We've got lube-oil blenders and small refinery labs asking for a bench-top automatic vacuum distillation analyser to ASTM D1160, about 60 a year. It takes a 200 mL charge (250 mL when hot) in the standard 500 mL flask with S35/20 joints, oil up to 400 °C, at 1 to 50 mmHg. It should run the heat, the pressure and the condenser coolant (up to 80 °C for waxy samples) by itself, and log and print temperatures and pressure. The operator must see all the glass and be shielded if it breaks. The first units go to three waiting labs this year, so nothing with long tooling times. Factory cost should stay under $6,000.

With doors shut and everything that sticks out, keep it within 950 wide, 650 deep and 1,050 high, and under 100 kg. It gets 220 V, 50 Hz and at most 2 kW, including the lab's own 350 W vane pump, which has a KF16 port and which we switch. Nitrogen comes at 0.05 bar and tap water at up to 4 bar, both on 6 mm hose. The method wants an 8 mm bore from still to gauge and pump. Pump oil must stay clean, and these labs keep no dry ice.

Things that go wrong today: a cracked flask pours hot oil over the bench, leaks reach the electrics, and the flask gets crushed by its heater. Flasks hang up to 1.5 mm high or 8 mm low. Never put more than 50 N on the glass, even if a switch fails. At the end of a run the heat must be off the flask within 10 s, and the flask should change without taking down the other glass. We have our own sheet-metal, welding and machine shops, and suppliers for castings, mouldings, printed parts, extrusions, springs, gears, blown glass, coatings and circuit boards.

---

**What the method fixes**

The glass sets the size. Heater, flask and column stand in one line, and the column's mouth comes out 700 mm above the bench. The vapour probe goes in from above and is 206 mm long, so the roof must be higher than 906 mm. Its inner face is at 929.

The load cases are:
- 1 bar from outside on everything under vacuum
- a hot charge of 250 mL let loose in the heater
- a lift that keeps driving against a flask
- a leak in the coolant circuit

**Where the services go**

The chamber is 556 mm wide, 839 high and 290 deep. It needs a refrigeration unit, a water bath, a vacuum circuit and electrics around it.

| Choice | Options | Decision |
|---|---|---|
| Services | under the chamber / behind it | Under: 839 + 215 for the refrigeration unit + 30 for the feet = 1,084 mm, over the 1,050 limit. Behind: uses bench depth, with hoses straight through the back wall. |
| Doors | one leaf / two | One leaf weighs about 4.6 kg and swings 530 mm over the bench. Two weigh 2.2 kg each and swing half as far. |
| Flask and heater | lower the glass / raise the heater | Lowering the glass moves every water and vacuum joint. Only six leads follow a moving heater. |
| Clean pump oil | dry-ice trap / refrigerated trap | There is no dry ice, so a small condensing unit chills the trap. |
| Valves | tees and fittings / one block | Each tee adds joints that can leak. A block joins three valves, a sensor and five hoses. |

The controls take a bay on the right. A welded splash wall parts the electrical plate from tank and water pump. Mains inlet and pump socket, on the wet side, have boots. Leads cross the wall in grommets, and a leak runs out through two 8 mm holes in the base. The bath is filled, read and drained outside the right wall.

**A heater that cannot crush the flask**

The heater moves 40 mm. Lowered, its top plate is 1.5 mm below the flask. The mantle's hollow is 38 mm below it, so an unclipped flask can drop the 11 mm that free its ball joint and be tilted out.

A rigid lift would put the motor's full force on the glass. Instead, a yoke lifts the heater plate through two springs round the guide rods.
- Spring: 1.2 mm wire, 16 mm outside, 7 coils, about 0.93 N/mm. Pressed from 51 to 29 mm, two give 2 × 22 × 0.93 ≈ 41 N, which holds up the 25 N heater.
- After 2 mm more, a proximity switch stops the motor: 45 − 25 ≈ 20 N on the glass.
- If the switch fails, the stops end the travel at 42 mm. With a flask 8 mm low the springs have then given 12 mm: 2 × 34 × 0.93 − 25 ≈ 38 N.
- The switch sees metal until the springs give, so a broken lead also stops the lift.

**Driving the lift**

| | Value |
|---|---|
| Needed | 25 N heater + 20 N on glass + 4 N yoke ≈ 50 N |
| Motor at 0.3 A | 0.42 × 0.3/1.2 ≈ 0.105 N m |
| After 20:60 gears | ≈ 0.31 N m |
| Tr12 × 3 screw, friction 0.15 | about 1.3 N mm per newton, so 240 N before losses |
| Rated / stall | 150 N / 220 N |

At 5 mm/s the heater is down in 8 s, with the motor at 300 rpm. The thread's angle is 5.2°, below its friction angle of about 8.5°, so it holds without a brake. A thrust ball bearing carries the screw, and two ground rods run in four sintered bushes.

**Hot oil and 800 °C**

The mantle's face reaches 800 °C. It sits in a microporous cup, clear of metal, inside a spun steel bowl with no hole below its flange. Inside, the bowl is 144 mm across and 39 deep, or 635 mL. Cup and mantle, counted with the mantle's hollow, take about 320 mL of that, which leaves some 310 for the 250 mL charge.

The board controls the mantle by one thermocouple. A second works a separate limiter, which drops the contactor at 850 °C. A 200 °C cut-out sits under the bowl.

The front button drops the contactor, but the board and the lift with it, and the right door covers it when open wide. So a red mushroom-head stop sits above that door, 862 mm up. One contact breaks the contactor's coil line. The second has the board lower the heater and keep the contactor off until a new start.

Oil at 400 °C will burn on an 800 °C mantle, so the chamber needs an automatic CO₂ extinguisher that also cuts heat and fan and shuts the fan slots and louvres. Its charge must last until the mantle can't relight the oil, and has to be worked out. This, the shutter and the door locks asked for below aren't in the model that follows yet, and all three hold up its release.

**Vacuum path**

Vapour passes the top adapter, wall fitting, gauge tee, cold trap and valve block to a 5.2 L buffer tank and the pump port. The made parts keep a bore of 8 mm or more. Vent and bleed valves let in nitrogen through 1 mm and 0.3 mm jets right under their seats, so little gas is stored ahead of them. A relief valve opens at 0.07 bar.

The widest flat walls under 1 bar, the buffer tank's 3 mm ends, see at most 1.24 × 0.1 × (78/3)² ≈ 84 MPa, and 304 yields at about 205. Glass and hoses are to be tested at full vacuum.

**Pieces and how they are made**

Sixty a year pays for no casting or moulding tools, and the cost aim points the same way: laser, punch, brake, lathe and bought units.

| Family | Material | Process, and what it asks |
|---|---|---|
| Cabinet | DC01 steel, mostly 1.5 mm, base 2, roof and covers 1 | laser or punch, fold, weld, powder coat; clinch nuts where the sheet is too thin for a thread |
| Heater shell and base, racks, bands | 304 steel, 1 to 1.5 mm | laser, fold; left bare |
| Bowl | 304, 1 mm | spun over a mandrel; rounded corners |
| Yoke | 304, 6 mm | laser, then drilled and tapped |
| Water tank, trap, buffer tank | 304 | folded sheet or sawn tube, welded |
| Lift deck, valve block | 6061 aluminium | milled; straight drillings |
| Screw, nut, gears | C45, bronze, acetal and C45 | turned, teeth hobbed |
| Trap coil and refrigerant lines | soft copper | bent; coil soldered, lines brazed |

The cabinet is about 49 kg by estimate. In 2 mm sheet throughout it would gain over 20 kg, as the 1 mm sheets double, and could take the whole past 100 kg.

Glassware, hinges, mantle, valves, gauges, condensing unit, display and printer are bought.

**Leads that move, hoses that don't**

Six leads reach the moving heater in two slack loops, clipped at both ends. Mains and earth run in front, thermocouples and contact switch behind. Vacuum hoses behind the wall are 18 × 8 mm and thick-walled. The two that lead to the glass have a wire spiral.

**Building and servicing it**

1. Weld and coat the cabinet.
2. Fit vacuum, cooling and water parts from the rear and side.
3. Fit display, electrical plate, fan and doors.
4. Build the heater on the bench. It goes in through the doors as one piece, all but the loose top plate, on four M4 side screws and three keyed plugs.
5. Hang the glass in sponge-lined bands, then tighten the holders where it hangs.
6. Push on the hoses and hang the covers on their pins.

**Check against the brief**

| Target | Verdict |
|---|---|
| 950 × 650 × 1,050 mm | Met: about 858 × 594 × 930, over water fittings, handles and emergency stop |
| 100 kg | To be weighed; estimates run from 75 to 86 kg dry, without pump |
| 220 V, 2 kW | Met: mantle 732 + bath 457 + cooling 200 + pump 350 + 24 V supply 150 ≈ 1.9 kW |
| Flasks 1.5 mm high, 8 mm low | Reach met: 2 mm high, 10 mm low; with a high flask the switch trips close to the top stop, which is to be tested |
| 50 N on the glass | Met by calculation: heater ≈ 38 N, springs to be tested; column's band up to 2 × 22 = 44 N, on glass 2 % over size. Its liner presses with 24 kPa at 30 %; one of 60 kPa would put 2 × 32 = 64 N on glass of true size and 2 × 55 = 110 N on glass 2 % over size. The soft liner's grip on undersized glass is to be tested under the still's weight and the heater's push |
| Heat off in 10 s | Heater lowered in about 8 s, but missed at 800 °C: its 108 mm opening still radiates 75 kW/m² × 0.0092 m² ≈ 690 W, about half of it at the flask. An insulated shutter worked by the lift must cover the mantle and drain spilt oil into the bowl. Under a flask that hangs 8 mm low and drops 11 mm it needs 8 + 11 − 1.5 = 17.5 mm more travel plus its own thickness, over 11 s in all at 5 mm/s, so the heater must sink faster; what the hot mantle still radiates to the flask is to be tested |
| Flask change | To be tested |
| Broken flask contained | To be tested hot, with the shutter open and shut; the bowl has 310 mL free for 250 |
| Leaks kept off the electrics | To be tested; served by splash wall, boots and weep holes outside the chamber. Inside it, the heater's mains plug and switch still need a drip guard or sealed types against a leaking jacket hose |
| 8 mm bore | Met in the made parts; the bought pump valve is to be tested |
| D1160 at 400 °C and 1 to 50 mmHg, coolant at 80 °C, control and logging | Heat control missed in part: the board can't follow the distillation rate (see below); the rest is to be tested with a reference liquid |
| Clean pump oil | To be tested; the trap should reach about −40 °C |
| View and shield | View missed in part: the glass doors show all except for what the heater, the holders and the column's silvered jacket hide (will the buyer accept that?); the 5 mm toughened glass is to be tested as a shield |
| Pump, nitrogen and water connections | Met: KF16 port, switched socket, 6 mm hose tails |
| First units this year | No casting or moulding tools to wait for; date to be confirmed |
| $6,000 | Not costed; served by folded sheet, bought glass and one shared valve block |

Three weak spots stay open:
- Distillate volume is read by eye, because a level follower would add a second driven axis. But the method wants 6 to 8 mL a minute, and the board can't hold a rate it doesn't see. The receiver needs a level sensor that the board can read.
- The doors have no interlock, so a hot mantle can be reached. Locks must hold both from the start of pumping down until the mantle is cool and the still vented, which delays the next run. Their catches on the glass, and their release after a power cut, have to be worked out.
- Some 24 V sockets with equal pole counts differ only by their place on the board. Swapping the six-pole plugs of coils and valves would feed the contactor past the emergency stop, so each plug must get its own key or pole count.

design.py (build123d, millimetres) builds the pieces and their assembly, and ends with product, the parts list, where each made piece names the folder of its shop programs. Its other words: bodies: what moves as one, the first standing still; joins: how the copies of a body hold; joints: a tree, each at 0 in the pose drawn; after: joints that move first; stops: copies that meet at the end of a range; couples: gears, screws, belts and cables; followers: pushed along until they touch; springs: their two ends; cables: drawn only; order: each copy with the way it comes from, and how far; show: about six seconds of the product at work; yearly: how many are made in a year; spec: the ratings, loads, sizes and flows of such a product; drives: what moves each axis; tools: tool points with their payload. Part 1 of 6:

FILE: design.py
"""Automatic vacuum distillation analyser (ASTM D1160): cabinet, glass doors, lifting heater, glassware and services."""

import math

from build123d import *


X, Y, Z = Vector(1, 0, 0), Vector(0, 1, 0), Vector(0, 0, 1)
SIDES = (-1, 1)
PITCH = {3: 0.5, 4: 0.7, 5: 0.8, 6: 1, 8: 1.25, 10: 1.5}
CLEAR = {3: 3.4, 4: 4.5, 5: 5.5, 6: 6.6, 10: 11}
CLINCH = {3: (4.2, 6.3, 1.5), 4: (5.4, 7.9, 2), 5: (6.4, 8.7, 2), 6: (8.7, 11, 4)}  # hole, body, height
G18, G18_PITCH = 9.728, 0.907  # G1/8 pipe thread, ISO 228
G14, G14_PITCH = 13.157, 1.337  # G1/4
STEEL, STAINLESS, CARBON, ALLOY = "steel DC01", "stainless steel 304", "steel C45", "aluminium 6061-T6"
BRONZE, COPPER, POM, BORO = "phosphor bronze", "copper", "acetal (POM)", "borosilicate glass"

# Cabinet. Its sheets share one datum: the middle of the door opening, the front face and the bench.
# Their cut edges, and those of covers and hatch, are deburred by hand to 0.2 to 0.3 before the powder coat; drawn square
T, BASE_T, COVER_T = 1.5, 2, 1  # the thinnest also for roof, splash wall and air duct
LEFT, RIGHT = -285, 505
DEPTH, BOTTOM, TOP = 530, 30, 930
RETURN = 20  # return flanges of front, rear, roof and base
OPEN_W, OPEN_H, SILL = 530, 700, 100
MID = SILL + OPEN_H / 2
REBATE, STOP_W, NOTCH, JAMB_TAB = 10, 10, 52, 36
DOUBLER_T, CORNER_POST_Y = 6, 33.5  # behind the hinges
WALL_X, FLOOR, BACK, SIDE = LEFT + T, 90, 290, OPEN_W / 2 + T + DOUBLER_T  # inner faces of the chamber
CEILING, CEILING_D, LAP = 850, 70, 18
SHELF, SHELF_END, SHELF_BACK, HANGER_W = 545, 150, 508, 20
FEET, FOOT_H = [(x, y) for x in (LEFT + 32, RIGHT - 32) for y in (55, DEPTH - 55)], 24
REAR_OPENING, SIDE_OPENING, COVER_LAP, COVER_HOLE = (-210, 395, 70, 890), (48, 380, 70, 890), 17, 5
REAR_SCREWS = [(x, z) for x in (REAR_OPENING[0] - 9, REAR_OPENING[1] + 9) for z in (90, 350, 610, 870)]
SIDE_SCREWS = [(y, z) for y in (SIDE_OPENING[0] - 9, SIDE_OPENING[1] + 9) for z in (90, 480, 870)]
REAR_EARTH, SIDE_EARTH = (340, 320), (240, 320)  # on the covers
PIN_HOLE, COVER_PIN_Z = 7, 830  # each cover hangs on two pins while its screws are out
REAR_PINS, SIDE_PINS = ([(u, COVER_PIN_Z) for u, _ in (screws[0], screws[-1])] for screws in (REAR_SCREWS, SIDE_SCREWS))
HANDLE_SCREWS, HANDLE_Z, REAR_HANDLES, SIDE_HANDLES = 96, 520, (-150, 335), (100, 328)
HATCH, HATCH_LAP = (-200, 240, 45, 240), 16  # in the base, for coating and wiring the room under the chamber floor at the works; no plug lies there
HATCH_SCREWS = [(x, y) for x in (HATCH[0] + 10, (HATCH[0] + HATCH[1]) / 2, HATCH[1] - 10) for y in (HATCH[2] - 9, HATCH[3] + 9)]
WEEP_HOLES, WEEP_D = [(300, 310), (400, 310)], 8  # let a leak of the water circuit out
SPLASH_APRON, SPLASH_HOOD, SPLASH_Y, SPLASH_TOP = 150, 170, 286, 780  # the wall between the water circuit and the electrics steps forward over the pump
SPLASH_HOLES = {"inlet": (470, 250), "loads": (470, 400), "signals": (470, 620)}  # (x, z), far from hoses and rail
LOUVRE, LOUVRE_PITCH = (50, 10, 5), (65, 23)
LEFT_LOUVRES = [((110, 760), (3, 4))]  # first louvre and count
REAR_LOUVRES = [((-70, 100), (6, 7)), ((-70, 810), (6, 3))]
SIDE_LOUVRES = [((116, 205), (4, 3)), ((116, 810), (4, 3))]
AIR_SLOT, AIR_SLOT_PITCH, FAN_SCREW_HOLE = (28, 5), (32, 9), 6

# Doors. A leaf's frame has its origin on the hinge axis; the shut leaf runs along -x, with its inside toward +y.
HINGE_X, HINGE_Y, HINGE_Z, HINGE_H = OPEN_W / 2 - 1, -4, 270, 46
LEAF_W, LEAF_H, LEAF_T, LEAF_EDGE, LEAF_FACE = 258, 696, 5, 4.5, 6  # shut, they keep 2 from hinges, head and sill and 3 from each other
LEFT_OPEN, RIGHT_OPEN, DOOR_SWING = 123, 175, 175
KNUCKLE, KNUCKLE_H, HINGE_PIN = 7, 21, 3.5
PAD_T, OUTER_T, INNER_T, PLATE_REACH = 1, 3, 2, 33
GLASS_SCREWS = [(-17.5, -14), (-17.5, 14), (-27.5, 0)]
GLASS_HOLE, GLASS_SLEEVE = 6, (4.1, 5.9, LEAF_T - 0.2)  # nylon sleeves locate the pane and keep the screws off it
PLATE_BOSS, LEAF_TONGUE = (-14.5, 11, 12, 0.8), (26, 7, 11)  # pressed between the screws: place, width, height and rise; place, radius and height
JAMB_SCREWS, JAMB_BACK, FRAME_LEAF_T = [(25, -12), (25, 12)], OPEN_W / 2 - HINGE_X + T, 3.5
KNOB_X, KNOB_D, KNOB_H, CAP_D, CAP_H, CAP_STUD = -228, 26, 18, 20, 4, 16
MAGNET, STRIKE = (20, 2, 6), (18, 1, 10)

# Control bay
DISPLAY_AT, BEZEL, SCREEN = (385, 667.5), (172, 265, 3), (134, 208)
DISPLAY_BODY, DISPLAY_SCREWS = (160, 250, 30), (100, 224)
GASKET_T, GASKET_FITTED = 2, 1.4  # foam behind the bezel keeps the clamps tight
PORT_Z, USB_X, USB_PITCH, USB_MOUTH, BUTTON_X, BUTTON_D, BUTTON_PUSH = 446, 384, 17.5, (6, 13.4), 454, 16, 2.5
USB_STUDS = 50
HALT_AT, HALT_D = (BUTTON_X, 862), 22  # the emergency stop, which the open right door doesn't cover
PRINTER_AT, PRINTER_BODY, PRINTER_SCREWS = (455, 700), (70, 76, 45), 92
INLET_AT, INLET_CUT, INLET_SCREWS, EARTH_AT = (460, 310), (27.5, 47.5), 40, (460, 385)  # IEC 60320 C14
OUTLET_AT, OUTLET_CUT = (460, 450), (32.5, 25)  # IEC 60320 sheet F, switched, for the vacuum pump that stands outside
LAMP_AT, LAMP_L, LAMP_SCREWS = (0, 45), 440, 426

# Heater. Its frame stands on the chamber floor, on the flask's axis.
FLASK_X, RECEIVER_X, GLASS_Y = -105, 121, 115
STROKE, SEATED = 40, 38  # the heater's travel, and where it meets a flask that hangs as drawn
TRIP, FLOAT = 2, 14  # its springs give so far until the contact switch stops the motor, and so far in all
LIFT = STROKE + TRIP
BOX_W, BOX_H = 182, 128
SHELL_W, SHELL_T, SHELL_LOW, SHELL_TOP, SHELL_HOLE = 190, 1, 83, 205, 120
TOP_PLATE, TOP_PLATE_T, TOP_HOLE = 150, 3, 116
SWITCH_AT, SWITCH_CUT = (-64, 32), (22, 30)
BOX_SCREW_Y, BOX_SCREW_Z = 73, 10  # four screws low in the sides hold the whole heater on its cleats
CLEAT_W, CLEAT_H, CLEAT_FOOT, CLEAT_SCREW = 16, 16, 22, 14
CLEAT_X = BOX_W / 2 - T
CONNECTOR_X, CONNECTOR_Z, CONNECTOR_D, CONNECTOR_IN, PLUG_L = {"mains": 50, "couple": -15, "lift": -50}, 40, 20, 16, 40  # in the rear wall
FLOOR_ENTRIES = {"mains": (CONNECTOR_X["mains"], 152), "signals": (-32, 152)}  # behind the heater
VENT_W, VENT_PITCH, VENT_COUNT = 4, 9, 13  # air enters low on the left, and leaves the shell on the left and at the rear
BOX_VENTS, SHELL_VENTS = (25, 65), (152, 186)  # from and to
DECK, DECK_Z, DECK_T, DECK_CORNER = (-75, 75, -40, 65), 53, 12, 5
DECK_TOP = DECK_Z + DECK_T
DECK_POSTS, POST_D = [(66 * a, y) for a in SIDES for y in (-30, 55)], 12
DECK_EARTH, CARRIER_EARTH = (30, -30), (72, -30)
ROD_X, ROD_D, ROD_LOW, ROD_SPIGOT = 50, 10, 3, 8
ROD_HOLES = [((-ROD_X, 0), ROD_SPIGOT), ((ROD_X, 0), ROD_SPIGOT + 0.3)]  # the right rod finds its place before its screw is tightened
HOUSING_D, HOUSING_SPIGOT, HOUSING_L, BUSH_D, BUSH_L = 24, 20, 38, 14, 10
COLLAR_D, COLLAR_L = 20, 10  # DIN 705
MODULE, WHEEL_TEETH, PINION_TEETH, FACE, BACKLASH = 1, 60, 20, 8, 0.08
MOTOR_Y = MODULE * (WHEEL_TEETH + PINION_TEETH) / 2
MOTOR_HOLES, MOTOR_PILOT, MOTOR_SHAFT = 31, 22, 5  # NEMA 17
WHEEL_HUB, WHEEL_HUB_L, PINION_HUB, PINION_HUB_L = 22, 8, 15, 6
THRUST_D, THRUST_H, THRUST_SEAT = 24, 9, 2  # bearing 51100
WHEEL_Z = DECK_TOP - THRUST_SEAT + THRUST_H
PIN_Z, PIN_L = WHEEL_Z + FACE + WHEEL_HUB_L / 2, 20
SCREW_D, SCREW_ROOT, LEAD, JOURNAL = 12, 8.5, 3, 10  # Tr12 x 3, ISO 2904
SCREW_LOW, SCREW_TOP, CLIP_Z = 49, 147.5, DECK_Z - 1.2
SHOULDER_Z = WHEEL_Z + FACE + WHEEL_HUB_L
THREAD_Z = SHOULDER_Z + 7
NUT_Z, NUT_D, NUT_FLANGE, NUT_FLANGE_T, NUT_THREAD, NUT_BORE, NUT_ROOT = 95, 20, 38, 6, 12, 9, 12.5
THREAD_TIP = 1  # width of the trapezoidal groove at its root
NUT_SCREWS = [(14.5 * math.cos(a), 14.5 * math.sin(a)) for a in map(math.radians, (90, 210, 330))]
CARRIER_Z, CARRIER_T, CARRIER_WINDOWS = 136, 6, [(8, -45, 70, 26), (20, 40, 44, 40)]  # for the cut-out and the rising air
CARRIER_TOP = CARRIER_Z + CARRIER_T
YOKE, YOKE_T, YOKE_Z = (124, 44), 6, DECK_Z + HOUSING_L + COLLAR_L  # lies on the upper collars and lifts the carrier through two springs
YOKE_TOP = YOKE_Z + YOKE_T
SPRING_WIRE, SPRING_D, SPRING_COILS, SPRING_FREE = 1.2, 16, 7, 51  # 41 N together under a heater of 25 N: 20 N on the glass when the switch trips
STOP_SCREWS, STOP_D, STOP_L = [(36 * s, 24 * s) for s in SIDES], 8, YOKE_Z - DECK_Z + LIFT
CONTACT_AT, CONTACT_LEG, CONTACT_W = (-25, YOKE[1] / 2 + 0.8, YOKE_Z + TRIP), 40, 32  # the switch's face, at the yoke's rear edge
CONTACT_SCREWS = [(CONTACT_AT[0] + 10 * s, CONTACT_LEG + 15) for s in SIDES]
FIXED_CLIPS, MOVING_CLIPS = [(-5, DECK[2]), (-35, DECK[3])], [(-30, -82), (-5, 82)]  # on the deck's edges and under the carrier: the mains loop in front, the signals behind
CLIP_BORE, CLIP_REACH = 10, 12
CARRIER_BUSHES, BUSH_HOLE, TERMINAL_AT, TERMINAL = [(20, -79), (-34, 79)], 14, (48, -81), (24, 18, 14)
SHELL_SCREW_Y, SHELL_SCREW_Z = 70, CARRIER_Z + CARRIER_T / 2
SENSOR_Z, SENSOR_SCREWS, SENSOR_PLATE = (11, 43), (-ROD_X, -ROD_X + 20), (-ROD_X - 12, -ROD_X + 28, 2)
SENSOR_FACE, SENSOR_GAP, SENSOR_L = DECK[2] - SENSOR_PLATE[2], 1, 45  # the gap to the collar is set by two nuts
SENSOR_TIP = -COLLAR_D / 2 - SENSOR_GAP
CORE_POSTS, CORE_POST_D = [(58 * a, 58 * b) for a in SIDES for b in SIDES], 10
RING_BORE = 108
RING_D, RING_T, MANTLE_RIM, HEAD_HOLE = 180, 8, 5, 8.4
LIP_Z = SHELL_TOP - SHELL_T - RING_T  # top of the bowl's lip and of the insulating cup
BOWL_R, BOWL_FLOOR, BOWL_Z, BOWL_CORNER, SPUN_T, SPUN_FILLET = 72, 151, LIP_Z - 6, 8, 1, 3  # 310 mL are free under its flange, for a hot charge of 250
MANTLE_R, CUP_FOOT, CUP_R, CUP_KNEE, SPILL_D = 62, 30, 67, 187, 12  # 11 of microporous insulation: with the mantle at 800 C the bowl stays under 155 and the carrier under 70
CUTOUT_AT, CUTOUT_STUDS, CUTOUT_NUT = (-5, -45), 24, 2
TAIL_TURN, COUPLE_TURN, TAIL_PITCH, TAIL_D, TAIL_END, TAIL_Z = -120, 120, 14, 4, RING_D / 2 + 3, LIP_Z + 2.5  # the element's ends and the thermocouple leave over the lip, far from the terminals

# Glassware, with S35/20 spherical joints (ISO 641)
FLASK_Z, FLASK_D, GLASS_T = 352, 105, 2
SEAT_Z, SEAT_R = FLASK_Z - FLOOR - SEATED + 0.5, FLASK_D / 2 + 0.5  # the mantle's hollow, in the heater's frame
BALL_D, NECK_D, NECK_BORE, JOINT_GRIP = 35, 24, 20, 14
FLASK_JOINT, RECEIVER_JOINT, TOP_JOINT = 428, 437, 680
COLUMN_D, COLUMN_LOW, COLUMN_HIGH, COLUMN_WAISTS, COLUMN_MOUTH = 58, 447, 665, (489, 620), 700
ARM_Z, ARM_FALL, ARM_BORE, ARM_STUB, ARM_JACKET = 596, 29, 16, 73, 92
CONDENSER_D, JUNCTION, UPRIGHT = 36, (452, 514), (521, 652)
CONDENSER_PORTS, ARM_PORT_X = (466, 530, 638), -11
RECEIVER_D, RECEIVER_LOW, RECEIVER_HIGH, RECEIVER_BORE, FOOT_D, FOOT_Z = 46, 151, 410, 33, 95, 131
RECEIVER_PORTS = (165, 395)
NIPPLE_D, NIPPLE_BORE, NIPPLE_L = 7, 4, 24
ADAPTER_KNEE, ADAPTER_WAY, ADAPTER_L = 711, Vector(-0.96, 0, 0.28), 48
DRAIN_AT, DRAIN_MOUTH, COCK_Z, DRAIN_TIP = (44, 245), 448, 359, 325
WELL_TILT, WELL_TURN = 25, -15

# Holders
BAND_WRAP, LINER_SQUEEZE = 72, 0.275  # the sponge is the spring: the column's ears close at 13 N each, or at 6 to 22 N on glass that is 2 % off, which leaves it under 1.8 MPa
COLUMN_BAND, SMALL_BAND = (COLUMN_D, 22, 51, 43, 4), (CONDENSER_D, 16, 37, 30, 3)  # glass, width, to the ears' ends, to the screws, liner
COLUMN_BAND_AT, CONDENSER_BAND_AT, DRAIN_BAND_AT = (FLASK_X, GLASS_Y, 508), (RECEIVER_X, GLASS_Y, 578), (*DRAIN_AT, 428)
STANDOFF_D, CLAMP_Z, CLAMP_POST_L, CLAMP_SHANK, CLAMP_SOCKET = 16, 274, 70, 8, 30
SHANK_FLOAT = 4  # the condenser's band and the receiver's clamp slide so far each way in their posts, and are locked where the glass hangs
WALL_DOUBLER, WALL_DOUBLER_EDGE, WALL_HOLE = (60, 80, 4), 17, 9  # the holders float 1.5 each way; their screws are tightened from the rear once the glass hangs
RACK_Z, RACK_Y, RACK_L, RACK_REACH, RACK_LEG, RACK_SCREWS = (696, 619), 172, 66, 27, 22, 46
PROBES_AT, PROBE_D, PROBE_L, STOPPER_L = ((-269, 190), (-269, 158)), 3, 129, 27
FAN_AT, FAN_W, FAN_T, FAN_HOLES, GUARD_T, FAN_LEAD = (95, 338), 120, 38, 105, 1.6, (-267, 204)
FAN_SOCKET, FAN_PLUG = (-63, -25, 16), (7.5, 4.5, 13)  # the mouth of the frame's socket, and the lead's plug

# Openings in the chamber's back wall (x, z)
HOSE_HOLE, LEAD_GROMMET, LOOM_GROMMET = 14, 6, 20
HOSE_X = 205
HOSE_HOLES = {"feed": (HOSE_X, 149), "receiver": (HOSE_X, 355), "junction": (HOSE_X, 450), "upright": (HOSE_X, 506), "return": (HOSE_X, 582), "arm": (4, 616), "drain": (DRAIN_AT[0], 507)}
VACUUM_AT, BULKHEAD_D, VACUUM_BORE = (4, 738), 12, 8  # ASTM D1160 asks for a bore of 8 from the still to gauge and pump
PROBE_HOLES = [(-232, 755), (-232, 599)]
LOOMS_AT, LAMP_LEAD = {"signals": (60, 55), "mains": (118, 55)}, (LAMP_AT[1], CEILING - 14)  # in the chamber's right wall (y, z)
WATER_HOSE, DRAIN_HOSE, ADAPTER_HOSE, CUFF_D = (9, 6), (10, 6), (13, VACUUM_BORE), 15  # a wire spiral keeps the last two round under vacuum
VACUUM_HOSE, SHELF_GROMMET = (18, VACUUM_BORE), 25  # thick-walled, and bent to a radius of 44 at the least
LOOM_Z, LOOM_PITCH, CABLE_CLAMPS = 800, 4.3, (SIDE - 85, SIDE - 30)  # eight leads run behind the wall
FLOOR_CLAMPS, FLOOR_LOOM_Y = (170, 30), {"signals": 72, "mains": 130}  # two looms run under the floor

# Vacuum and cooling, behind the chamber
TRAP_AT, TRAP_D, TRAP_WALL, TRAP_L, TRAP_FLOOR_T, TRAP_POST_L, DISC_T = (DRAIN_AT[0], 410), 76, 2, 166, 14, 22, 3
TRAP_Z = SHELF + TRAP_POST_L
TRAP_LID, TRAP_LID_T = TRAP_FLOOR_T + TRAP_L, 6
TRAP_TOP = TRAP_LID + TRAP_LID_T
TRAP_POSTS = [(28 * math.cos(a), 28 * math.sin(a)) for a in map(math.radians, (90, 210, 330))]
TRAP_PORT, STUB_D, STUB_WALL, STUB_L, DIP_L, JACKET_D = 16, 7, 1, 46, 170, 120
VACUUM_TUBE = VACUUM_BORE + 2 * STUB_WALL
COIL_D, COIL_WALL, COIL_PITCH, COIL_TURNS, COIL_LOW, COIL_TAIL = 6, 0.8, 16, 8.5, 30, 84
COIL_R = TRAP_D / 2 + COIL_D / 2 + 0.05
LINE_Y, LINE_LAP, LINE_BEND, LINE_FOAM = 520, 8, 20, 5
SUCTION, LIQUID = (7.5, 0.7), (4.3, 0.7)  # tube and wall: one slips over the coil, the other into it
CHILLER_AT, CHILLER_SCREWS, CHILLER_STUB_Z = (-25, 410), (130, 176), 215
DUCT_L, DUCT_W, DUCT_H, DUCT_NOTCH = 98, 152, 202, (20, 22)  # leads room air to the condenser
AIR_FIELDS = [(FAN_AT, (3, 11)), ((CHILLER_AT[1], 146), (4, 19))]  # middle and count of the left side's slots
BUFFER_AT, BUFFER_D, BUFFER_WALL, BUFFER_L = (-266, 404), 159, 1.5, 270  # 5.2 L
BUFFER_Z = 405  # a key passes over it to the column holder's screw
BUFFER_PORT, BUFFER_TIP = 20, BUFFER_D / 2 - 4 + STUB_L  # along the shell, and above its axis
STRAP_X, STRAP_W, STRAP_SCREWS, STRAP_EAR = (-205, -30), 20, 92, 99
MANIFOLD_AT, MANIFOLD, GALLERY_Y, GALLERY_Z, VALVE_SEAT, OUTLET_Z = (-130, 330), (128, 46, 46), 3, 11, 24, 30.5
VALVE_X, GAUGE_X, VALVE_THREAD, MANIFOLD_SCREWS = (-45, -15, 15), 46, (14, 1.5), [(-30, -16), (30, -16)]  # vent, bleed and pump valve
JET_D, JET_L, VENT_JET, BLEED_JET = 4, 4, 1, 0.3  # right under the seats, so that no gas is stored ahead of them
PROBE_RING, PIPE_RING, WIDE_RING, VALVE_RING = (6.5, 9.5, 1), (10, 13.5, 1), (13.5, 17, 1.5), (14, 18, 1.5)  # copper seals, DIN 7603
FITTING_L, WIDE_FITTING_L, RELIEF_L = 25 + PIPE_RING[2], 25 + WIDE_RING[2], 45 + PIPE_RING[2]  # from the port to the tip of the hose tail
TEE_ARM, TEE_GAP = 20, 8  # the gauge's tee, behind the wall fitting and ahead of the trap
ELBOW_AXIS, ELBOW_L, ELBOW_LEAN = 15, 29, 20  # at the manifold's ends; the buffer tank's leans forward
BUFFER_PASS = (BUFFER_AT[0] + DISC_T + BUFFER_PORT, BUFFER_AT[1])
PUMP_PORT_AT, GAS_PORTS = (-250, 640), [(-250, 575), (-250, 705)]  # nitrogen in, at 0.05 bar; relief out

# Water bath, at the foot of the control bay
TANK_AT, TANK_L, TANK_W, TANK_LOW, TANK_HIGH, TANK_FOOT, LID_T = (350, 420), 150, 130, 22, 150, 20, 6  # welded shut: it is filled, read, vented and drained from outside
LEVEL_L = 64  # full to the overflow, the bath sinks 17 into the jackets and 23 more to this switch
TANK_FEET = [(a * (TANK_L / 2 + 13), b * 63) for a in SIDES for b in SIDES]
TANK_END_W = TANK_W + 12
LID_PORTS = {"heater": (0, 20, 16, 1.5), "probe": (40, -30, 8, 1), "level": (45, 25, 8, 1), "return": (-45, -30, G18, G18_PITCH)}  # sealed with PTFE tape
TANK_PIPE, FILLER_PIPE, PIPE_L = (14, 3), (24, 3), RIGHT + 3 - TANK_AT[0] - TANK_L / 2  # tube and wall; they reach out through the right side
FILLER_AT, FILLER_THREAD, FILLER_MOUTH, FILLER_REACH, FILLER_H = (0, 134), (20, 1.5), 36, 34, 45  # (y, z) on the tank
SIGHT_Y, SIGHT_LOW, SIGHT_L = 29, 60, 76
TANK_PORTS = {"drain": (0, 29.5), "low": (SIGHT_Y, SIGHT_LOW), "high": (SIGHT_Y, SIGHT_LOW + SIGHT_L), "overflow": (50, 136)}
COOLING_Y, COOLING_LOW, COOLING_R, COOLING_X, COOLING_OUT = 50, 42, 11, 62, 3  # a tap-water coil of 6 W/K behind a solenoid valve; shut, the heater has 310 W to spare at 90 C
WATER_VALVE_L, VALVE_LEAD = 31, (496, 112)  # outside the right wall, where its lead enters at (y, z)
COOLING_ENDS = [(COOLING_Y, COOLING_LOW + 6 * COOLING_R * k) for k in (0, 1)]
TANK_PIPES = [([FILLER_AT], FILLER_PIPE[0]), (list(TANK_PORTS.values()), TANK_PIPE[0]), (COOLING_ENDS, STUB_D)]
PUMP_AT, PUMP_AXIS, PUMP_SCREWS, PUMP_OUTLET = (TANK_AT[0], 230), 36, 56, (14, 22)

# Electrics. The plate's frame has x toward the rear, y up and z out of its face.
PLATE_AT, PLATE, PLATE_T, PLATE_GAP, PLATE_SCREWS = (165, 510), (230, 620), 5, 10, (204, 590)
BOARD_AT, BOARD, BOARD_T, BOARD_HOLES, BOARD_MIDDLE, BOARD_LIFT = (0, 210), (190, 130), 1.6, (180, 120), 10, 10
SOCKETS = {  # the board's plugs: place and poles
    "supply": (-72, -57, 2), "motor": (-52, -57, 4), "ends": (-32, -57, 5), "fan": (-14, -57, 2), "pump": (0, -57, 2), "triacs": (18, -57, 4), "coils": (38, -57, 6), "level": (56, -57, 3), "bath": (72, -57, 3),
    "display": (-72, 57, 4), "usb": (-54, 57, 4), "lamp": (-38, 57, 2), "printer": (-22, 57, 4), "valves": (0, 57, 6), "gauge": (20, 57, 4), "vapour": (38, 57, 3), "liquid": (55, 57, 3), "trap": (72, 57, 3),
    "range": (-72, 38, 3), "water": (-54, 38, 2), "mantle": (78, 2, 2), "trip": (46, -24, 2), "stop": (-78, 2, 7),
}
SUPPLY_AT, SUPPLY, SUPPLY_HOLES = (-20, 50), (159, 97, 30), (117, 77)
RELAYS_AT, RELAY_HOLES = [(-60, -60), (0, -60)], 47.6
RAIL_Y, RAIL_L, RAIL_SCREWS = -165, 200, 184  # TH35 x 7.5, IEC 60715
BREAKER_X, CONTACTOR_X, COOLER_RELAY_X, PUMP_RELAY_X, TERMINALS_X, LIMITER_X = -66, -28, 2, 21, 56, 90
TERMINALS = (8, 6, 26, 34, 40)  # poles, pitch, half length, shoulder and top
FILTER_AT, FILTER_HOLES = (-30, -262), 76


def at(point, way=Z, x=None):
    return Location(Plane(point, x_dir=x, z_dir=way))


def spot(frame, *local):
    return (frame * Pos(*local)).position


def corners(wide, high, centre=(0, 0)):
    return [(centre[0] + a * wide / 2, centre[1] + b * high / 2) for a in SIDES for b in SIDES]


def louvre_places(fields):
    return [(u + i * LOUVRE_PITCH[0], v + k * LOUVRE_PITCH[1]) for (u, v), (across, high) in fields for i in range(across) for k in range(high)]


HEATER = Pos(FLASK_X, GLASS_Y, FLOOR)
JAMBS = [Pos(-HINGE_X, HINGE_Y, MID) * Rot(0, 180, 0), Pos(HINGE_X, HINGE_Y, MID)]
DOORS = [JAMBS[0] * Rot(0, 0, LEFT_OPEN), JAMBS[1] * Rot(0, 0, RIGHT_OPEN)]
TRAP = Pos(*TRAP_AT, TRAP_Z)
TANK = Pos(*TANK_AT, BOTTOM + BASE_T)
PUMP = Pos(*PUMP_AT, BOTTOM + BASE_T)
CHILLER = Pos(*CHILLER_AT, BOTTOM + BASE_T)
BLOCK = Pos(*MANIFOLD_AT, SHELF)
BUFFER = at((*BUFFER_AT, BUFFER_Z), X, Y)
TEE = Pos(VACUUM_AT[0], BACK + TEE_GAP + TEE_ARM, VACUUM_AT[1])
PANEL = at((SIDE + T + PLATE_GAP + PLATE_T, *PLATE_AT), X, Y)
FAN = at((WALL_X + FAN_T, *FAN_AT), -X, -Y)
ROTOR = HEATER * Location((0, MOTOR_Y, DECK_Z), (0, 0, 180 / PINION_TEETH))
SWITCH = HEATER * at((BOX_W / 2, *SWITCH_AT), X, Y)
CUTOUT = HEATER * at((*CUTOUT_AT, BOWL_FLOOR - SPUN_T), -Z, X)
CLEATS = [HEATER * Location((a * CLEAT_X, b * BOX_SCREW_Y, 0), (0, 0, 90 - 90 * a)) for a in SIDES for b in SIDES]
CONNECTORS = {name: HEATER * at((x, BOX_W / 2, CONNECTOR_Z), Y, -X) for name, x in CONNECTOR_X.items()}
COCK = at((*DRAIN_AT, COCK_Z), X, Y)
CLAMP, CLAMP_POSTS = Pos(RECEIVER_X, GLASS_Y, CLAMP_Z), [at((RECEIVER_X, BACK, z), -Y, X) for z in (CLAMP_Z, CONDENSER_BAND_AT[2])]
DISPLAY = at((DISPLAY_AT[0], -GASKET_FITTED, DISPLAY_AT[1]), -Y, X)
USB, BUTTON = (at((x, 0, PORT_Z), -Y, X) for x in (USB_X, BUTTON_X))
HALT = at((HALT_AT[0], 0, HALT_AT[1]), -Y, X)
PRINTER, LAMP = at((RIGHT, *PRINTER_AT), X, Y), at((*LAMP_AT, CEILING), -Z, X)
INLET = at((INLET_AT[0], DEPTH, INLET_AT[1]), Y, -X)
PUMP_SOCKET = at((OUTLET_AT[0], DEPTH, OUTLET_AT[1]), Y, -X)
EARTHS = [at((EARTH_AT[0], DEPTH - T, EARTH_AT[1]), -Y, X), at((REAR_EARTH[0], DEPTH, REAR_EARTH[1]), -Y, X), at((RIGHT, *SIDE_EARTH), -X, -Y)]  # cabinet, rear cover, side cover

# Screws, by the sheet that takes them
JAMB_BOLTS = [(JAMB_BACK, y - HINGE_Y, s * HINGE_Z + z) for s in SIDES for y, z in JAMB_SCREWS]
CHILLER_BOLTS = corners(*CHILLER_SCREWS, CHILLER_AT)
BATH_BOLTS = [(TANK_AT[0] + x, TANK_AT[1] + y) for x, y in TANK_FEET] + [(PUMP_AT[0] + s * PUMP_SCREWS / 2, PUMP_AT[1] - 20) for s in SIDES]
FLOOR_BOLTS = [tuple(spot(cleat, -CLEAT_SCREW, 0, 0))[:2] for cleat in CLEATS]
LAMP_BOLTS = [(LAMP_AT[0] + s * LAMP_SCREWS / 2, LAMP_AT[1]) for s in SIDES]
STRAP_BOLTS = [(x, BUFFER_AT[1] + s * STRAP_SCREWS) for x in STRAP_X for s in SIDES]
MANIFOLD_BOLTS = [(MANIFOLD_AT[0] + x, MANIFOLD_AT[1] + y) for x, y in MANIFOLD_SCREWS]
PRINTER_BOLTS = [(PRINTER_AT[0], PRINTER_AT[1] + s * PRINTER_SCREWS / 2) for s in SIDES]
INLET_BOLTS = [(x + s * INLET_SCREWS / 2, z) for x, z in (INLET_AT, OUTLET_AT) for s in SIDES]
REAR_HANDLE_BOLTS, SIDE_HANDLE_BOLTS = ([(u, HANDLE_Z + s * HANDLE_SCREWS / 2) for u in handles for s in SIDES] for handles in (REAR_HANDLES, SIDE_HANDLES))
RACK_BOLTS = [(RACK_Y + s * RACK_SCREWS / 2, z - RACK_LEG + 7) for z in RACK_Z for s in SIDES]
WALL_BOLTS = [(x, z) for x, _, z in (COLUMN_BAND_AT, CONDENSER_BAND_AT, DRAIN_BAND_AT)] + [(RECEIVER_X, CLAMP_Z)]


# ---------------------------------------------------------------- features, added to the part that is being built

LOW = (Align.CENTER, Align.CENTER, Align.MIN)
CUT = Mode.SUBTRACT


def block(one, other, mode=Mode.ADD):
    """A box between two opposite corners."""
    with Locations((Vector(one) + Vector(other)) / 2):
        Box(*(abs(b - a) for a, b in zip(one, other)), mode=mode)


def rod(start, way, d, length, mode=Mode.ADD):
    with Locations(at(start, way)):
        Cylinder(d / 2, length, align=LOW, mode=mode)


def drill(points, way, d, depth):
    with Locations(*[at(p, way) for p in points]):
        Cylinder(d / 2, depth, align=LOW, mode=CUT)


def hexagon(place, across, height, mode=Mode.ADD):
    with BuildSketch() as flat:
        RegularPolygon(across / 2, 6, major_radius=False)
    extrude(place * flat.sketch, height, mode=mode)


def outline(points, close=False, size=2):
    """Lines through points; a value after a point's coordinates rounds that corner."""
    spots, edges, count = [Vector(p[:size]) for p in points], [], len(points)
    turns = []
    for k, p in enumerate(spots):
        if len(points[k]) == size:
            turns.append((p, None, p))
            continue
        back, on = (spots[k - 1] - p).normalized(), (spots[(k + 1) % count] - p).normalized()
        half, r = math.radians(back.get_angle(on)) / 2, points[k][size]
        turns.append((p + back * (r / math.tan(half)), p + (back + on).normalized() * (r / math.sin(half) - r), p + on * (r / math.tan(half))))
    for k, (start, crown, end) in enumerate(turns):
        if crown is not None:
            edges.append(Edge.make_three_point_arc(start, crown, end))
        if (close or k + 1 < count) and (turns[(k + 1) % count][0] - end).length > 1e-6:
            edges.append(Edge.make_line(end, turns[(k + 1) % count][0]))
    return Wire(edges)


def turned(rows, place=Location(), mode=Mode.ADD):
    """Revolves the half section rows (radius, z) about the z axis of place."""
    revolve(place * (Plane.XZ * Face(outline(rows, close=True))), Axis(place.position, Plane(place).z_dir), mode=mode)


def prism(plane, points, height, mode=Mode.ADD):
    extrude(plane * Face(outline(points, close=True)), height, dir=plane.z_dir, mode=mode)


def beside(points, distance):
    """The line through points, moved to its left, with its corners' radii."""
    spots, moved = [Vector(p[:2]) for p in points], []
    ways = [(b - a).normalized() for a, b in zip(spots, spots[1:])]
    for k, p in enumerate(spots):
        come, go = ways[max(k - 1, 0)], ways[min(k, len(ways) - 1)]
        q = p + Z.cross(come + go) * (distance / (1 + come.dot(go)))
        moved.append((q.X, q.Y, *[r - math.copysign(1, come.cross(go).Z) * distance for r in points[k][2:]]))
    return moved


def strip(plane, points, t, width):
    """Sheet bent along its middle line, to an inside radius of one thickness where no other is given."""
    line = [points[0], *[(*p, 1.5 * t)[:3] for p in points[1:-1]], points[-1]]
    prism(plane, beside(line, t / 2) + beside(line, -t / 2)[::-1], width)


def tray(low, high, floor, walls, t, closed=False):
    """Sheet that fills the side floor of a box ("-y") and is folded up along the sides walls; closed corners overlap for welding."""
    side = lambda name: ("xyz".index(name[1]), 1 if name[0] == "+" else -1)
    (n, down), walls, ends = side(floor), [side(w) for w in walls.split()], {-1: low, 1: high}
    flat = {s: list(ends[s]) for s in SIDES}
    for a, s in walls:
        flat[s][a] -= s * 2 * t
    flat[-down][n] = ends[down][n] - down * t
    block(flat[-1], flat[1])
    for a, s in walls:
        b, wall = 3 - a - n, {e: list(flat[e]) for e in SIDES}
        wall[s][a], wall[-s][a] = ends[s][a], ends[s][a] - s * t
        wall[down][n], wall[-down][n] = ends[down][n] - down * 2 * t, ends[-down][n]
        for e in SIDES:
            if closed and (b, e) in walls:
                wall[e][b] += e * (2 * t if a > b else t - 0.2)
        block(wall[-1], wall[1])
        centre = [0, 0, 0]
        centre[a], centre[n], centre[b] = flat[s][a], wall[down][n], (flat[-1][b] + flat[1][b]) / 2
        out, under = (X, Y, Z)[a] * s, (X, Y, Z)[n] * down
        with BuildSketch() as bend:
            Circle(2 * t)
            Circle(t, mode=CUT)
            Rectangle(2 * t, 2 * t, align=Align.MIN, mode=Mode.INTERSECT)
        extrude(Plane(centre, x_dir=out, z_dir=out.cross(under)) * bend.sketch, (flat[1][b] - flat[-1][b]) / 2, both=True)


def louvres(places):
    """Hoods that open toward -y of each place, which lies on the sheet's outer face."""
    length, width, height = LOUVRE
    with BuildPart() as hood:
        prism(Plane.YZ.offset(-length / 2), [(-width / 2, 0), (width / 2, 0), (-width / 2, height)], length)
        prism(Plane.XZ.offset(-width / 2), [(-length / 2, 0), (length / 2, 0), (length / 2 - height, height), (height - length / 2, height)], width, Mode.INTERSECT)
    add([place * hood.part for place, _ in places])
    add([place * Pos(0, 0, -t) * hood.part for place, t in places], mode=CUT)


def tapped(points, way, d, depth, pitch=None):
    """Blind threads, drilled three pitches deeper."""
    pitch = pitch or PITCH[d]
    core, deep = round(d - pitch, 1) / 2, depth + 3 * pitch
    for p in points:
        turned([(0, 0), (d / 2, 0), (d / 2, depth), (core, depth), (core, deep), (0, deep + 0.6 * core)], at(p, way), CUT)


def pipe(path, d, bore=0, mode=Mode.ADD):
    with BuildSketch() as section:
        Circle(d / 2)
        if bore:
            Circle(bore / 2, mode=CUT)
    sweep(Plane(path @ 0, z_dir=path % 0) * section.sketch, path, mode=mode)


def barbed(d, start, count, pitch=4):
    """Rows of a hose tail from its root outward."""
    return [row for k in range(count) for row in ((d / 2 - 0.5, start + k * pitch), (d / 2, start + k * pitch + 0.5))] + [(d / 2 - 0.5, start + count * pitch)]


def revolved(rows):
    with BuildPart() as piece:
        turned(rows)
    return piece.part


def sleeve(bore, d, length, edge=0):
    r, R = bore / 2, d / 2
    if not edge:
        return revolved([(r, 0), (R, 0), (R, length), (r, length)])
    return revolved([(r, 0), (R - edge, 0), (R, edge), (R, length - edge), (R - edge, length), (r, length)])


# ---------------------------------------------------------------- standard parts

def make_cap_screw(d, length):
    head, key = {3: (5.5, 2.5), 4: (7, 3), 5: (8.5, 4), 6: (10, 5)}[d]
    with BuildPart() as screw:
        turned([(0, -length), (0.38 * d, -length), (d / 2, 0.12 * d - length), (d / 2, 0), (head / 2, 0), (head / 2, 0.9 * d), (0.45 * head, d), (0, d)])
        hexagon(Pos(0, 0, 0.45 * d), key, d, CUT)
    return screw.part


def make_button_screw(d, length):
    head, key = {3: (5.7, 2), 4: (7.6, 2.5), 5: (9.5, 3), 6: (10.5, 4)}[d]
    with BuildPart() as screw:
        turned([(0, -length), (0.38 * d, -length), (d / 2, 0.12 * d - length), (d / 2, 0), (head / 2, 0), (head / 2, 0.55 * d, 0.45 * d), (0, 0.55 * d)])
        hexagon(Pos(0, 0, 0.2 * d), key, d, CUT)
    return screw.part


def make_tapping_screw(d, length):
    with BuildPart() as screw:
        turned([(0, -length), (0.1 * d, -length), (d / 2, 0.8 * d - length), (d / 2, 0), (0.95 * d, 0), (0.95 * d, 0.83 * d, 0.4 * d), (0, 0.83 * d)])
        with Locations((0, 0, 0.83 * d), Location((0, 0, 0.83 * d), (0, 0, 90))):
            Box(d, 0.2 * d, 0.8 * d, mode=CUT)
    return screw.part


def make_set_screw(d, length):
    with BuildPart() as screw:
        turned([(0, -length), (0.38 * d, -length), (d / 2, 0.12 * d - length), (d / 2, 0), (0, 0)])
        hexagon(Pos(0, 0, -d / 2), d / 2, d, CUT)
    return screw.part


def make_nut(d, across=None, height=None):
    across, height = (across, height) if across else {3: (5.5, 2.4), 4: (7, 3.2), 10: (16, 8.4)}[d]
    with BuildPart() as nut:
        hexagon(Location(), across, height)
        turned([(d / 2, 0), (across / 2, 0), (0.6 * across, 0.06 * across), (0.6 * across, height - 0.06 * across), (across / 2, height), (d / 2, height)], mode=Mode.INTERSECT)
    return nut.part


def make_clinch_nut(d):
    hole, body, height = CLINCH[d]
    return revolved([(d / 2, -0.9), (hole / 2, -0.9), (hole / 2, 0), (body / 2, 0), (body / 2, height), (d / 2, height)])


def make_weld_stud(d, length):
    neck = d / 2 - 0.33 * PITCH[d]
    return revolved([(0, 0), (d / 2 + 0.75, 0), (d / 2 + 0.75, 1), (neck, 1), (neck, 2), (d / 2, 2), (d / 2, length - 0.4), (d / 2 - 0.4, length), (0, length)])


def make_grommet(hole, bore, d, lip, t=T):
    return revolved([(bore / 2, lip), (d / 2, lip, 0.4 * lip), (d / 2, 0), (hole / 2, 0), (hole / 2, -t), (d / 2, -t), (d / 2, -t - lip, 0.4 * lip), (bore / 2, -t - lip)])


def make_hose_fitting(thread=G18, across=14, tail=7, bore=4):
    with BuildPart() as fitting:
        hexagon(Location(), across, 5)
        turned([(0, -7), (thread / 2 - 0.5, -7), (thread / 2, -6.5), (thread / 2, 0), (tail / 2 - 0.5, 0), *barbed(tail, 9, 4), (0, 25)])
        drill([(0, 0, -7)], Z, bore, 32)
    return fitting.part


def make_cover_pin():
    return revolved([(0, 0), (3.25, 0), (3.25, 0.8), (2.5, 0.8), (2.5, 14), (1.5, 15), (0, 15)])


def make_handle():
    """A bow on two tapped feet, which lie on z = 0."""
    h = HANDLE_SCREWS / 2
    with BuildPart() as handle:
        pipe(outline([(-h, 0, 0), (-h, 0, 32, 12), (h, 0, 32, 12), (h, 0, 0)], size=3), 10)
        drill([(s * h, 0, 0) for s in SIDES], Z, 4, 10)
    return handle.part


def make_stop_screw():
    """Shoulder screw, ISO 7379; its shoulder seats on z = 0."""
    with BuildPart() as screw:
        turned(solid_of([(2.4, -11), (3, -10.4), (3, 0), (STOP_D / 2, 0), (STOP_D / 2, STOP_L), (6.5, STOP_L), (6.5, STOP_L + 5), (6, STOP_L + 5.5)]))
        hexagon(Pos(0, 0, STOP_L + 2.2), 4, 4, CUT)
    return screw.part


def make_lead_clip():
    """Rubber-lined P-clip about its screw, on z = 0; the leads run along x."""
    r = CLIP_BORE / 2
    with BuildPart() as clip:
        block((-6, -5, 0), (6, CLIP_REACH, 1.6))
        rod((-6, CLIP_REACH, r + 1.6), X, CLIP_BORE + 3.2, 12)
        drill([(-6, CLIP_REACH, r + 1.6)], X, CLIP_BORE, 12)
        drill([(0, 0, 0)], Z, CLEAR[4], 1.6)
    return clip.part


def make_earth_tag():
    with BuildPart() as tag:
        rod((0, 0, 0), Z, 8, 1)
        block((0, -1.4, 0), (8, 1.4, 1))
        rod((7, 0, 2.2), X, 4.3, 10)
        drill([(0, 0, 0)], Z, 4.3, 1)
    return tag.part


def make_foot_stud():
    with BuildPart() as stud:
        turned([(0, -14), (4, -14), (4, 0), (5, 0), (5, 39), (4, 40), (0, 40)])
        hexagon(Pos(0, 0, -6), 13, 6)
        with Locations((0, 0, -14)):
            Sphere(7)
    return stud.part


def make_foot_base():
    with BuildPart() as base:
        turned([(0, -FOOT_H), (20, -FOOT_H), (20, -20.4, 1.4), (12, -13.4), (10, -10.6), (0, -10.6)])
        with Locations((0, 0, -14)):
            Sphere(7.02, mode=CUT)
    return base.part


# ---------------------------------------------------------------- cabinet

def make_base():
    with BuildPart() as base:
        tray((LEFT, RETURN, BOTTOM), (RIGHT, DEPTH - RETURN, BOTTOM + RETURN), "-z", "-x +x", BASE_T)
        for spots, d in ((FEET, CLEAR[10]), (CHILLER_BOLTS, CLINCH[6][0]), (BATH_BOLTS + HATCH_SCREWS, CLINCH[4][0]), (WEEP_HOLES, WEEP_D)):
            drill([(*p, BOTTOM) for p in spots], Z, d, BASE_T)
        prism(Plane.XY.offset(BOTTOM), hatch_outline(0), BASE_T, CUT)
    return base.part


def hatch_outline(lap):
    left, right, front, rear = HATCH
    return [(left - lap, front - lap, 8), (right + lap, front - lap, 8), (right + lap, rear + lap, 8), (left - lap, rear + lap, 8)]


def make_hatch():
    with BuildPart() as hatch:
        prism(Plane.XY.offset(BOTTOM - COVER_T), hatch_outline(HATCH_LAP), COVER_T)
        drill([(*p, BOTTOM) for p in HATCH_SCREWS], -Z, COVER_HOLE, COVER_T)
    return hatch.part


def make_front_panel():
    with BuildPart() as panel:
        tray((LEFT, 0, BOTTOM), (RIGHT, RETURN, TOP), "-y", "-x +x -z +z", T, closed=True)
        with BuildSketch(Plane.XZ):
            with Locations((0, MID)):
                Rectangle(OPEN_W, OPEN_H)
            with Locations(DISPLAY_AT):
                RectangleRounded(DISPLAY_BODY[0] + 1, DISPLAY_BODY[1] + 1, 1)
            with Locations(*[(USB_X + s * USB_PITCH / 2, PORT_Z) for s in SIDES]):
                Rectangle(USB_MOUTH[0] + 1.2, USB_MOUTH[1] + 1.2)  # USB type A
            with Locations((BUTTON_X, PORT_Z)):
                Circle(BUTTON_D / 2 + 0.15)
            with Locations(HALT_AT):
                Circle(HALT_D / 2 + 0.15)
        extrude(amount=-T, mode=CUT)
    return panel.part


def make_rear_frame():
    left, right, low, high = REAR_OPENING
    with BuildPart() as frame:
        tray((LEFT, DEPTH - RETURN, BOTTOM), (RIGHT, DEPTH, TOP), "+y", "-x +x -z +z", T, closed=True)
        with BuildSketch(Plane.XZ.offset(-DEPTH)):
            with Locations(((left + right) / 2, (low + high) / 2)):
                RectangleRounded(right - left, high - low, 5)
            with Locations(INLET_AT):
                RectangleRounded(*INLET_CUT, 2)
            with Locations(OUTLET_AT):
                RectangleRounded(*OUTLET_CUT, 2)
            for spots, d in ((REAR_SCREWS, CLINCH[4][0]), (INLET_BOLTS, CLINCH[3][0]), ([PUMP_PORT_AT, *GAS_PORTS], BULKHEAD_D + 0.4)):
                with Locations(*spots):
                    Circle(d / 2)
        extrude(amount=T, mode=CUT)
    return frame.part


def make_roof():
    with BuildPart() as roof:
        tray((LEFT, RETURN, TOP - RETURN), (RIGHT, DEPTH - RETURN, TOP), "+z", "-x +x", COVER_T)
    return roof.part


def make_left_side():
    with BuildPart() as side:
        block((LEFT, RETURN, BOTTOM + RETURN), (WALL_X, DEPTH - RETURN, TOP - RETURN))
        with BuildSketch(Plane.YZ.offset(LEFT)):
            for middle, count in AIR_FIELDS:
                with Locations(middle):
                    with GridLocations(*AIR_SLOT_PITCH, *count):
                        SlotOverall(*AIR_SLOT)
            with Locations(*corners(FAN_HOLES, FAN_HOLES, FAN_AT)):
                Circle(FAN_SCREW_HOLE / 2)
            with Locations(*RACK_BOLTS):
                Circle(CLEAR[3] / 2)
        extrude(amount=T, mode=CUT)
        louvres([(at((LEFT, y, z), -X, -Y), T) for y, z in louvre_places(LEFT_LOUVRES)])
    return side.part

def make_right_side():
    front, rear, low, high = SIDE_OPENING
    with BuildPart() as side:
        with BuildSketch(Plane.YZ.offset(RIGHT - T)):
            with Locations((DEPTH / 2, (BOTTOM + TOP) / 2)):
                Rectangle(DEPTH - 2 * RETURN, TOP - BOTTOM - 2 * RETURN)
            with Locations(((front + rear) / 2, (low + high) / 2)):
                RectangleRounded(rear - front, high - low, 5, mode=CUT)
            with Locations(PRINTER_AT):
                RectangleRounded(PRINTER_BODY[0] + 1, PRINTER_BODY[1] + 1, 1, mode=CUT)
            for spots, d in ((SIDE_SCREWS, 4), (PRINTER_BOLTS, 3)):
                with Locations(*spots):
                    Circle(CLINCH[d][0] / 2, mode=CUT)
            for spots, d in TANK_PIPES:
                with Locations(*[(TANK.position.Y + y, TANK.position.Z + z) for y, z in spots]):
                    Circle(max(d, TANK_PIPE[0]) / 2 + 1, mode=CUT)
            with Locations(VALVE_LEAD):
                Circle(LEAD_GROMMET / 2, mode=CUT)
        extrude(amount=T)
    return side.part


def cover_outline(opening):
    a, b, low, high = opening
    return (a - COVER_LAP, low - COVER_LAP), (b + COVER_LAP, high + COVER_LAP)


def make_rear_cover():
    (left, low), (right, high) = cover_outline(REAR_OPENING)
    with BuildPart() as cover:
        block((left, DEPTH, low), (right, DEPTH + COVER_T, high))
        for spots, d in ((REAR_SCREWS + REAR_HANDLE_BOLTS, COVER_HOLE), (REAR_PINS, PIN_HOLE)):
            drill([(x, DEPTH, z) for x, z in spots], Y, d, COVER_T)
        louvres([(at((x, DEPTH + COVER_T, z), Y, -X), COVER_T) for x, z in louvre_places(REAR_LOUVRES)])
    return cover.part


def make_side_cover():
    (front, low), (rear, high) = cover_outline(SIDE_OPENING)
    with BuildPart() as cover:
        block((RIGHT, front, low), (RIGHT + COVER_T, rear, high))
        for spots, d in ((SIDE_SCREWS + SIDE_HANDLE_BOLTS, COVER_HOLE), (SIDE_PINS, PIN_HOLE)):
            drill([(RIGHT, y, z) for y, z in spots], X, d, COVER_T)
        louvres([(at((RIGHT + COVER_T, y, z), X, Y), COVER_T) for y, z in louvre_places(SIDE_LOUVRES)])
    return cover.part


def make_chamber_wall():
    """The chamber's back and right walls in one sheet, with a lap at each end."""
    low, high, h = BOTTOM + BASE_T, TOP - COVER_T, T / 2
    with BuildPart() as wall:
        strip(Plane.XY.offset(low), [(WALL_X + h, BACK + LAP), (WALL_X + h, BACK + h), (SIDE + h, BACK + h), (SIDE + h, T + h), (SIDE + LAP, T + h)], T, high - low)
        for a, b, deep in ((low, BOTTOM + RETURN + 2, 8), (high - 6, high, RETURN + 1)):  # clear of the bends of base, roof and front
            block((LEFT, BACK, a), (WALL_X + 6, BACK + LAP, b), CUT)
            block((SIDE, 0, a), (SIDE + LAP, deep, b), CUT)
        for spots, d in ((HOSE_HOLES.values(), HOSE_HOLE), (PROBE_HOLES, LEAD_GROMMET), ([VACUUM_AT], round(G14 + 0.4, 1)), (WALL_BOLTS, WALL_HOLE)):
            drill([(x, BACK, z) for x, z in spots], Y, d, T)
        drill([(SIDE, *p) for p in LOOMS_AT.values()], X, LOOM_GROMMET, T)
        drill([(SIDE, *LAMP_LEAD)], X, LEAD_GROMMET, T)
    return wall.part


def make_splash_wall():
    """Closes the control bay toward tank, pump and hoses; what leaks behind it leaves by the weep holes."""
    left, right, low, h = SIDE + T, RIGHT - T, BOTTOM + BASE_T, COVER_T / 2
    line = [(SPLASH_APRON + h, low), (SPLASH_APRON + h, SPLASH_HOOD), (SPLASH_Y + h, SPLASH_HOOD), (SPLASH_Y + h, SPLASH_TOP), (SPLASH_Y + LAP, SPLASH_TOP)]
    with BuildPart() as wall:
        strip(Plane.YZ.offset(left), line, COVER_T, right - left)
        block((right - 3, SPLASH_APRON, low), (right, SPLASH_Y, BOTTOM + RETURN + 1), CUT)  # clear of the base's flange
        drill([(x, SPLASH_Y, z) for x, z in SPLASH_HOLES.values()], Y, LOOM_GROMMET, COVER_T)
        drill([(PUMP_AT[0], SPLASH_APRON, low + PUMP_AXIS)], Y, LEAD_GROMMET, COVER_T)
    return wall.part


def make_chamber_floor():
    with BuildPart() as floor:
        tray((WALL_X, T, FLOOR - LAP), (SIDE, BACK, FLOOR), "+z", "-x +x -y +y", T)
        under_heater = lambda spots: [(FLASK_X + x, GLASS_Y + y) for x, y in spots]
        for spots, d in ((FLOOR_BOLTS, CLINCH[5][0]), (under_heater(DECK_POSTS), 11), (under_heater(FLOOR_ENTRIES.values()), LOOM_GROMMET), ([FAN_LEAD], LEAD_GROMMET)):
            drill([(*p, FLOOR) for p in spots], -Z, d, T)
    return floor.part


def make_chamber_ceiling():
    with BuildPart() as ceiling:
        tray((WALL_X, T, CEILING), (SIDE, CEILING_D, CEILING + LAP), "-z", "-x +x -y +y", T)
        drill([(*p, CEILING) for p in LAMP_BOLTS], Z, CLINCH[3][0], T)
    return ceiling.part


def make_shelf():
    with BuildPart() as shelf:
        tray((WALL_X, BACK + T, SHELF - LAP), (SHELF_END, SHELF_BACK, SHELF), "+z", "-x +x -y +y", T)
        block((LEFT, BACK, SHELF - LAP), (WALL_X + 6, BACK + LAP + 2, SHELF), CUT)  # clear of the wall's lap
        posts = [(TRAP_AT[0] + x, TRAP_AT[1] + y) for x, y in TRAP_POSTS]
        for spots, d in ((STRAP_BOLTS + MANIFOLD_BOLTS, CLINCH[5][0]), (posts, CLEAR[4]), ([TRAP_AT], 24), ([BUFFER_PASS], SHELF_GROMMET)):
            drill([(*p, SHELF) for p in spots], -Z, d, T)
    return shelf.part


def make_shelf_hanger():
    """Hangs the shelf's free corner from the roof, so that the refrigerant lines carry none of it."""
    with BuildPart() as hanger:
        block((SHELF_END, SHELF_BACK - 2 * T - HANGER_W, SHELF - LAP), (SHELF_END + BASE_T, SHELF_BACK - 2 * T, TOP - COVER_T))
    return hanger.part


def make_jamb():
    """Rebate and stop strip of one side, in the hinge's frame; at each hinge the rebate runs on as a tab."""
    face, front, h = OPEN_W / 2 - HINGE_X, T - HINGE_Y, T / 2
    stop = REBATE - HINGE_Y
    runs = [(-OPEN_H / 2, -HINGE_Z - NOTCH / 2), (NOTCH / 2 - HINGE_Z, HINGE_Z - NOTCH / 2), (HINGE_Z + NOTCH / 2, OPEN_H / 2)]
    with BuildPart() as jamb:
        block((face, front, -OPEN_H / 2), (face + T, stop - T, OPEN_H / 2))
        for low, high in runs:
            strip(Plane.XY.offset(low), [(face + h, front), (face + h, stop + h), (face - STOP_W, stop + h)], T, high - low)
        for s in SIDES:
            block((face, front, s * HINGE_Z - NOTCH / 2 + 2), (face + T, JAMB_TAB - HINGE_Y, s * HINGE_Z + NOTCH / 2 - 2))
        drill(JAMB_BOLTS, -X, CLEAR[4], T)
    return jamb.part


def make_hinge_doubler():
    """Takes a hinge's screws, and ties the jamb's tab to the corner post or the chamber wall."""
    with BuildPart() as doubler:
        block((JAMB_BACK, T - HINGE_Y, 2 - NOTCH / 2), (JAMB_BACK + DOUBLER_T, JAMB_TAB - HINGE_Y, NOTCH / 2 - 2))
        drill([(JAMB_BACK, y - HINGE_Y, z) for y, z in JAMB_SCREWS], X, 4, DOUBLER_T)
    return doubler.part
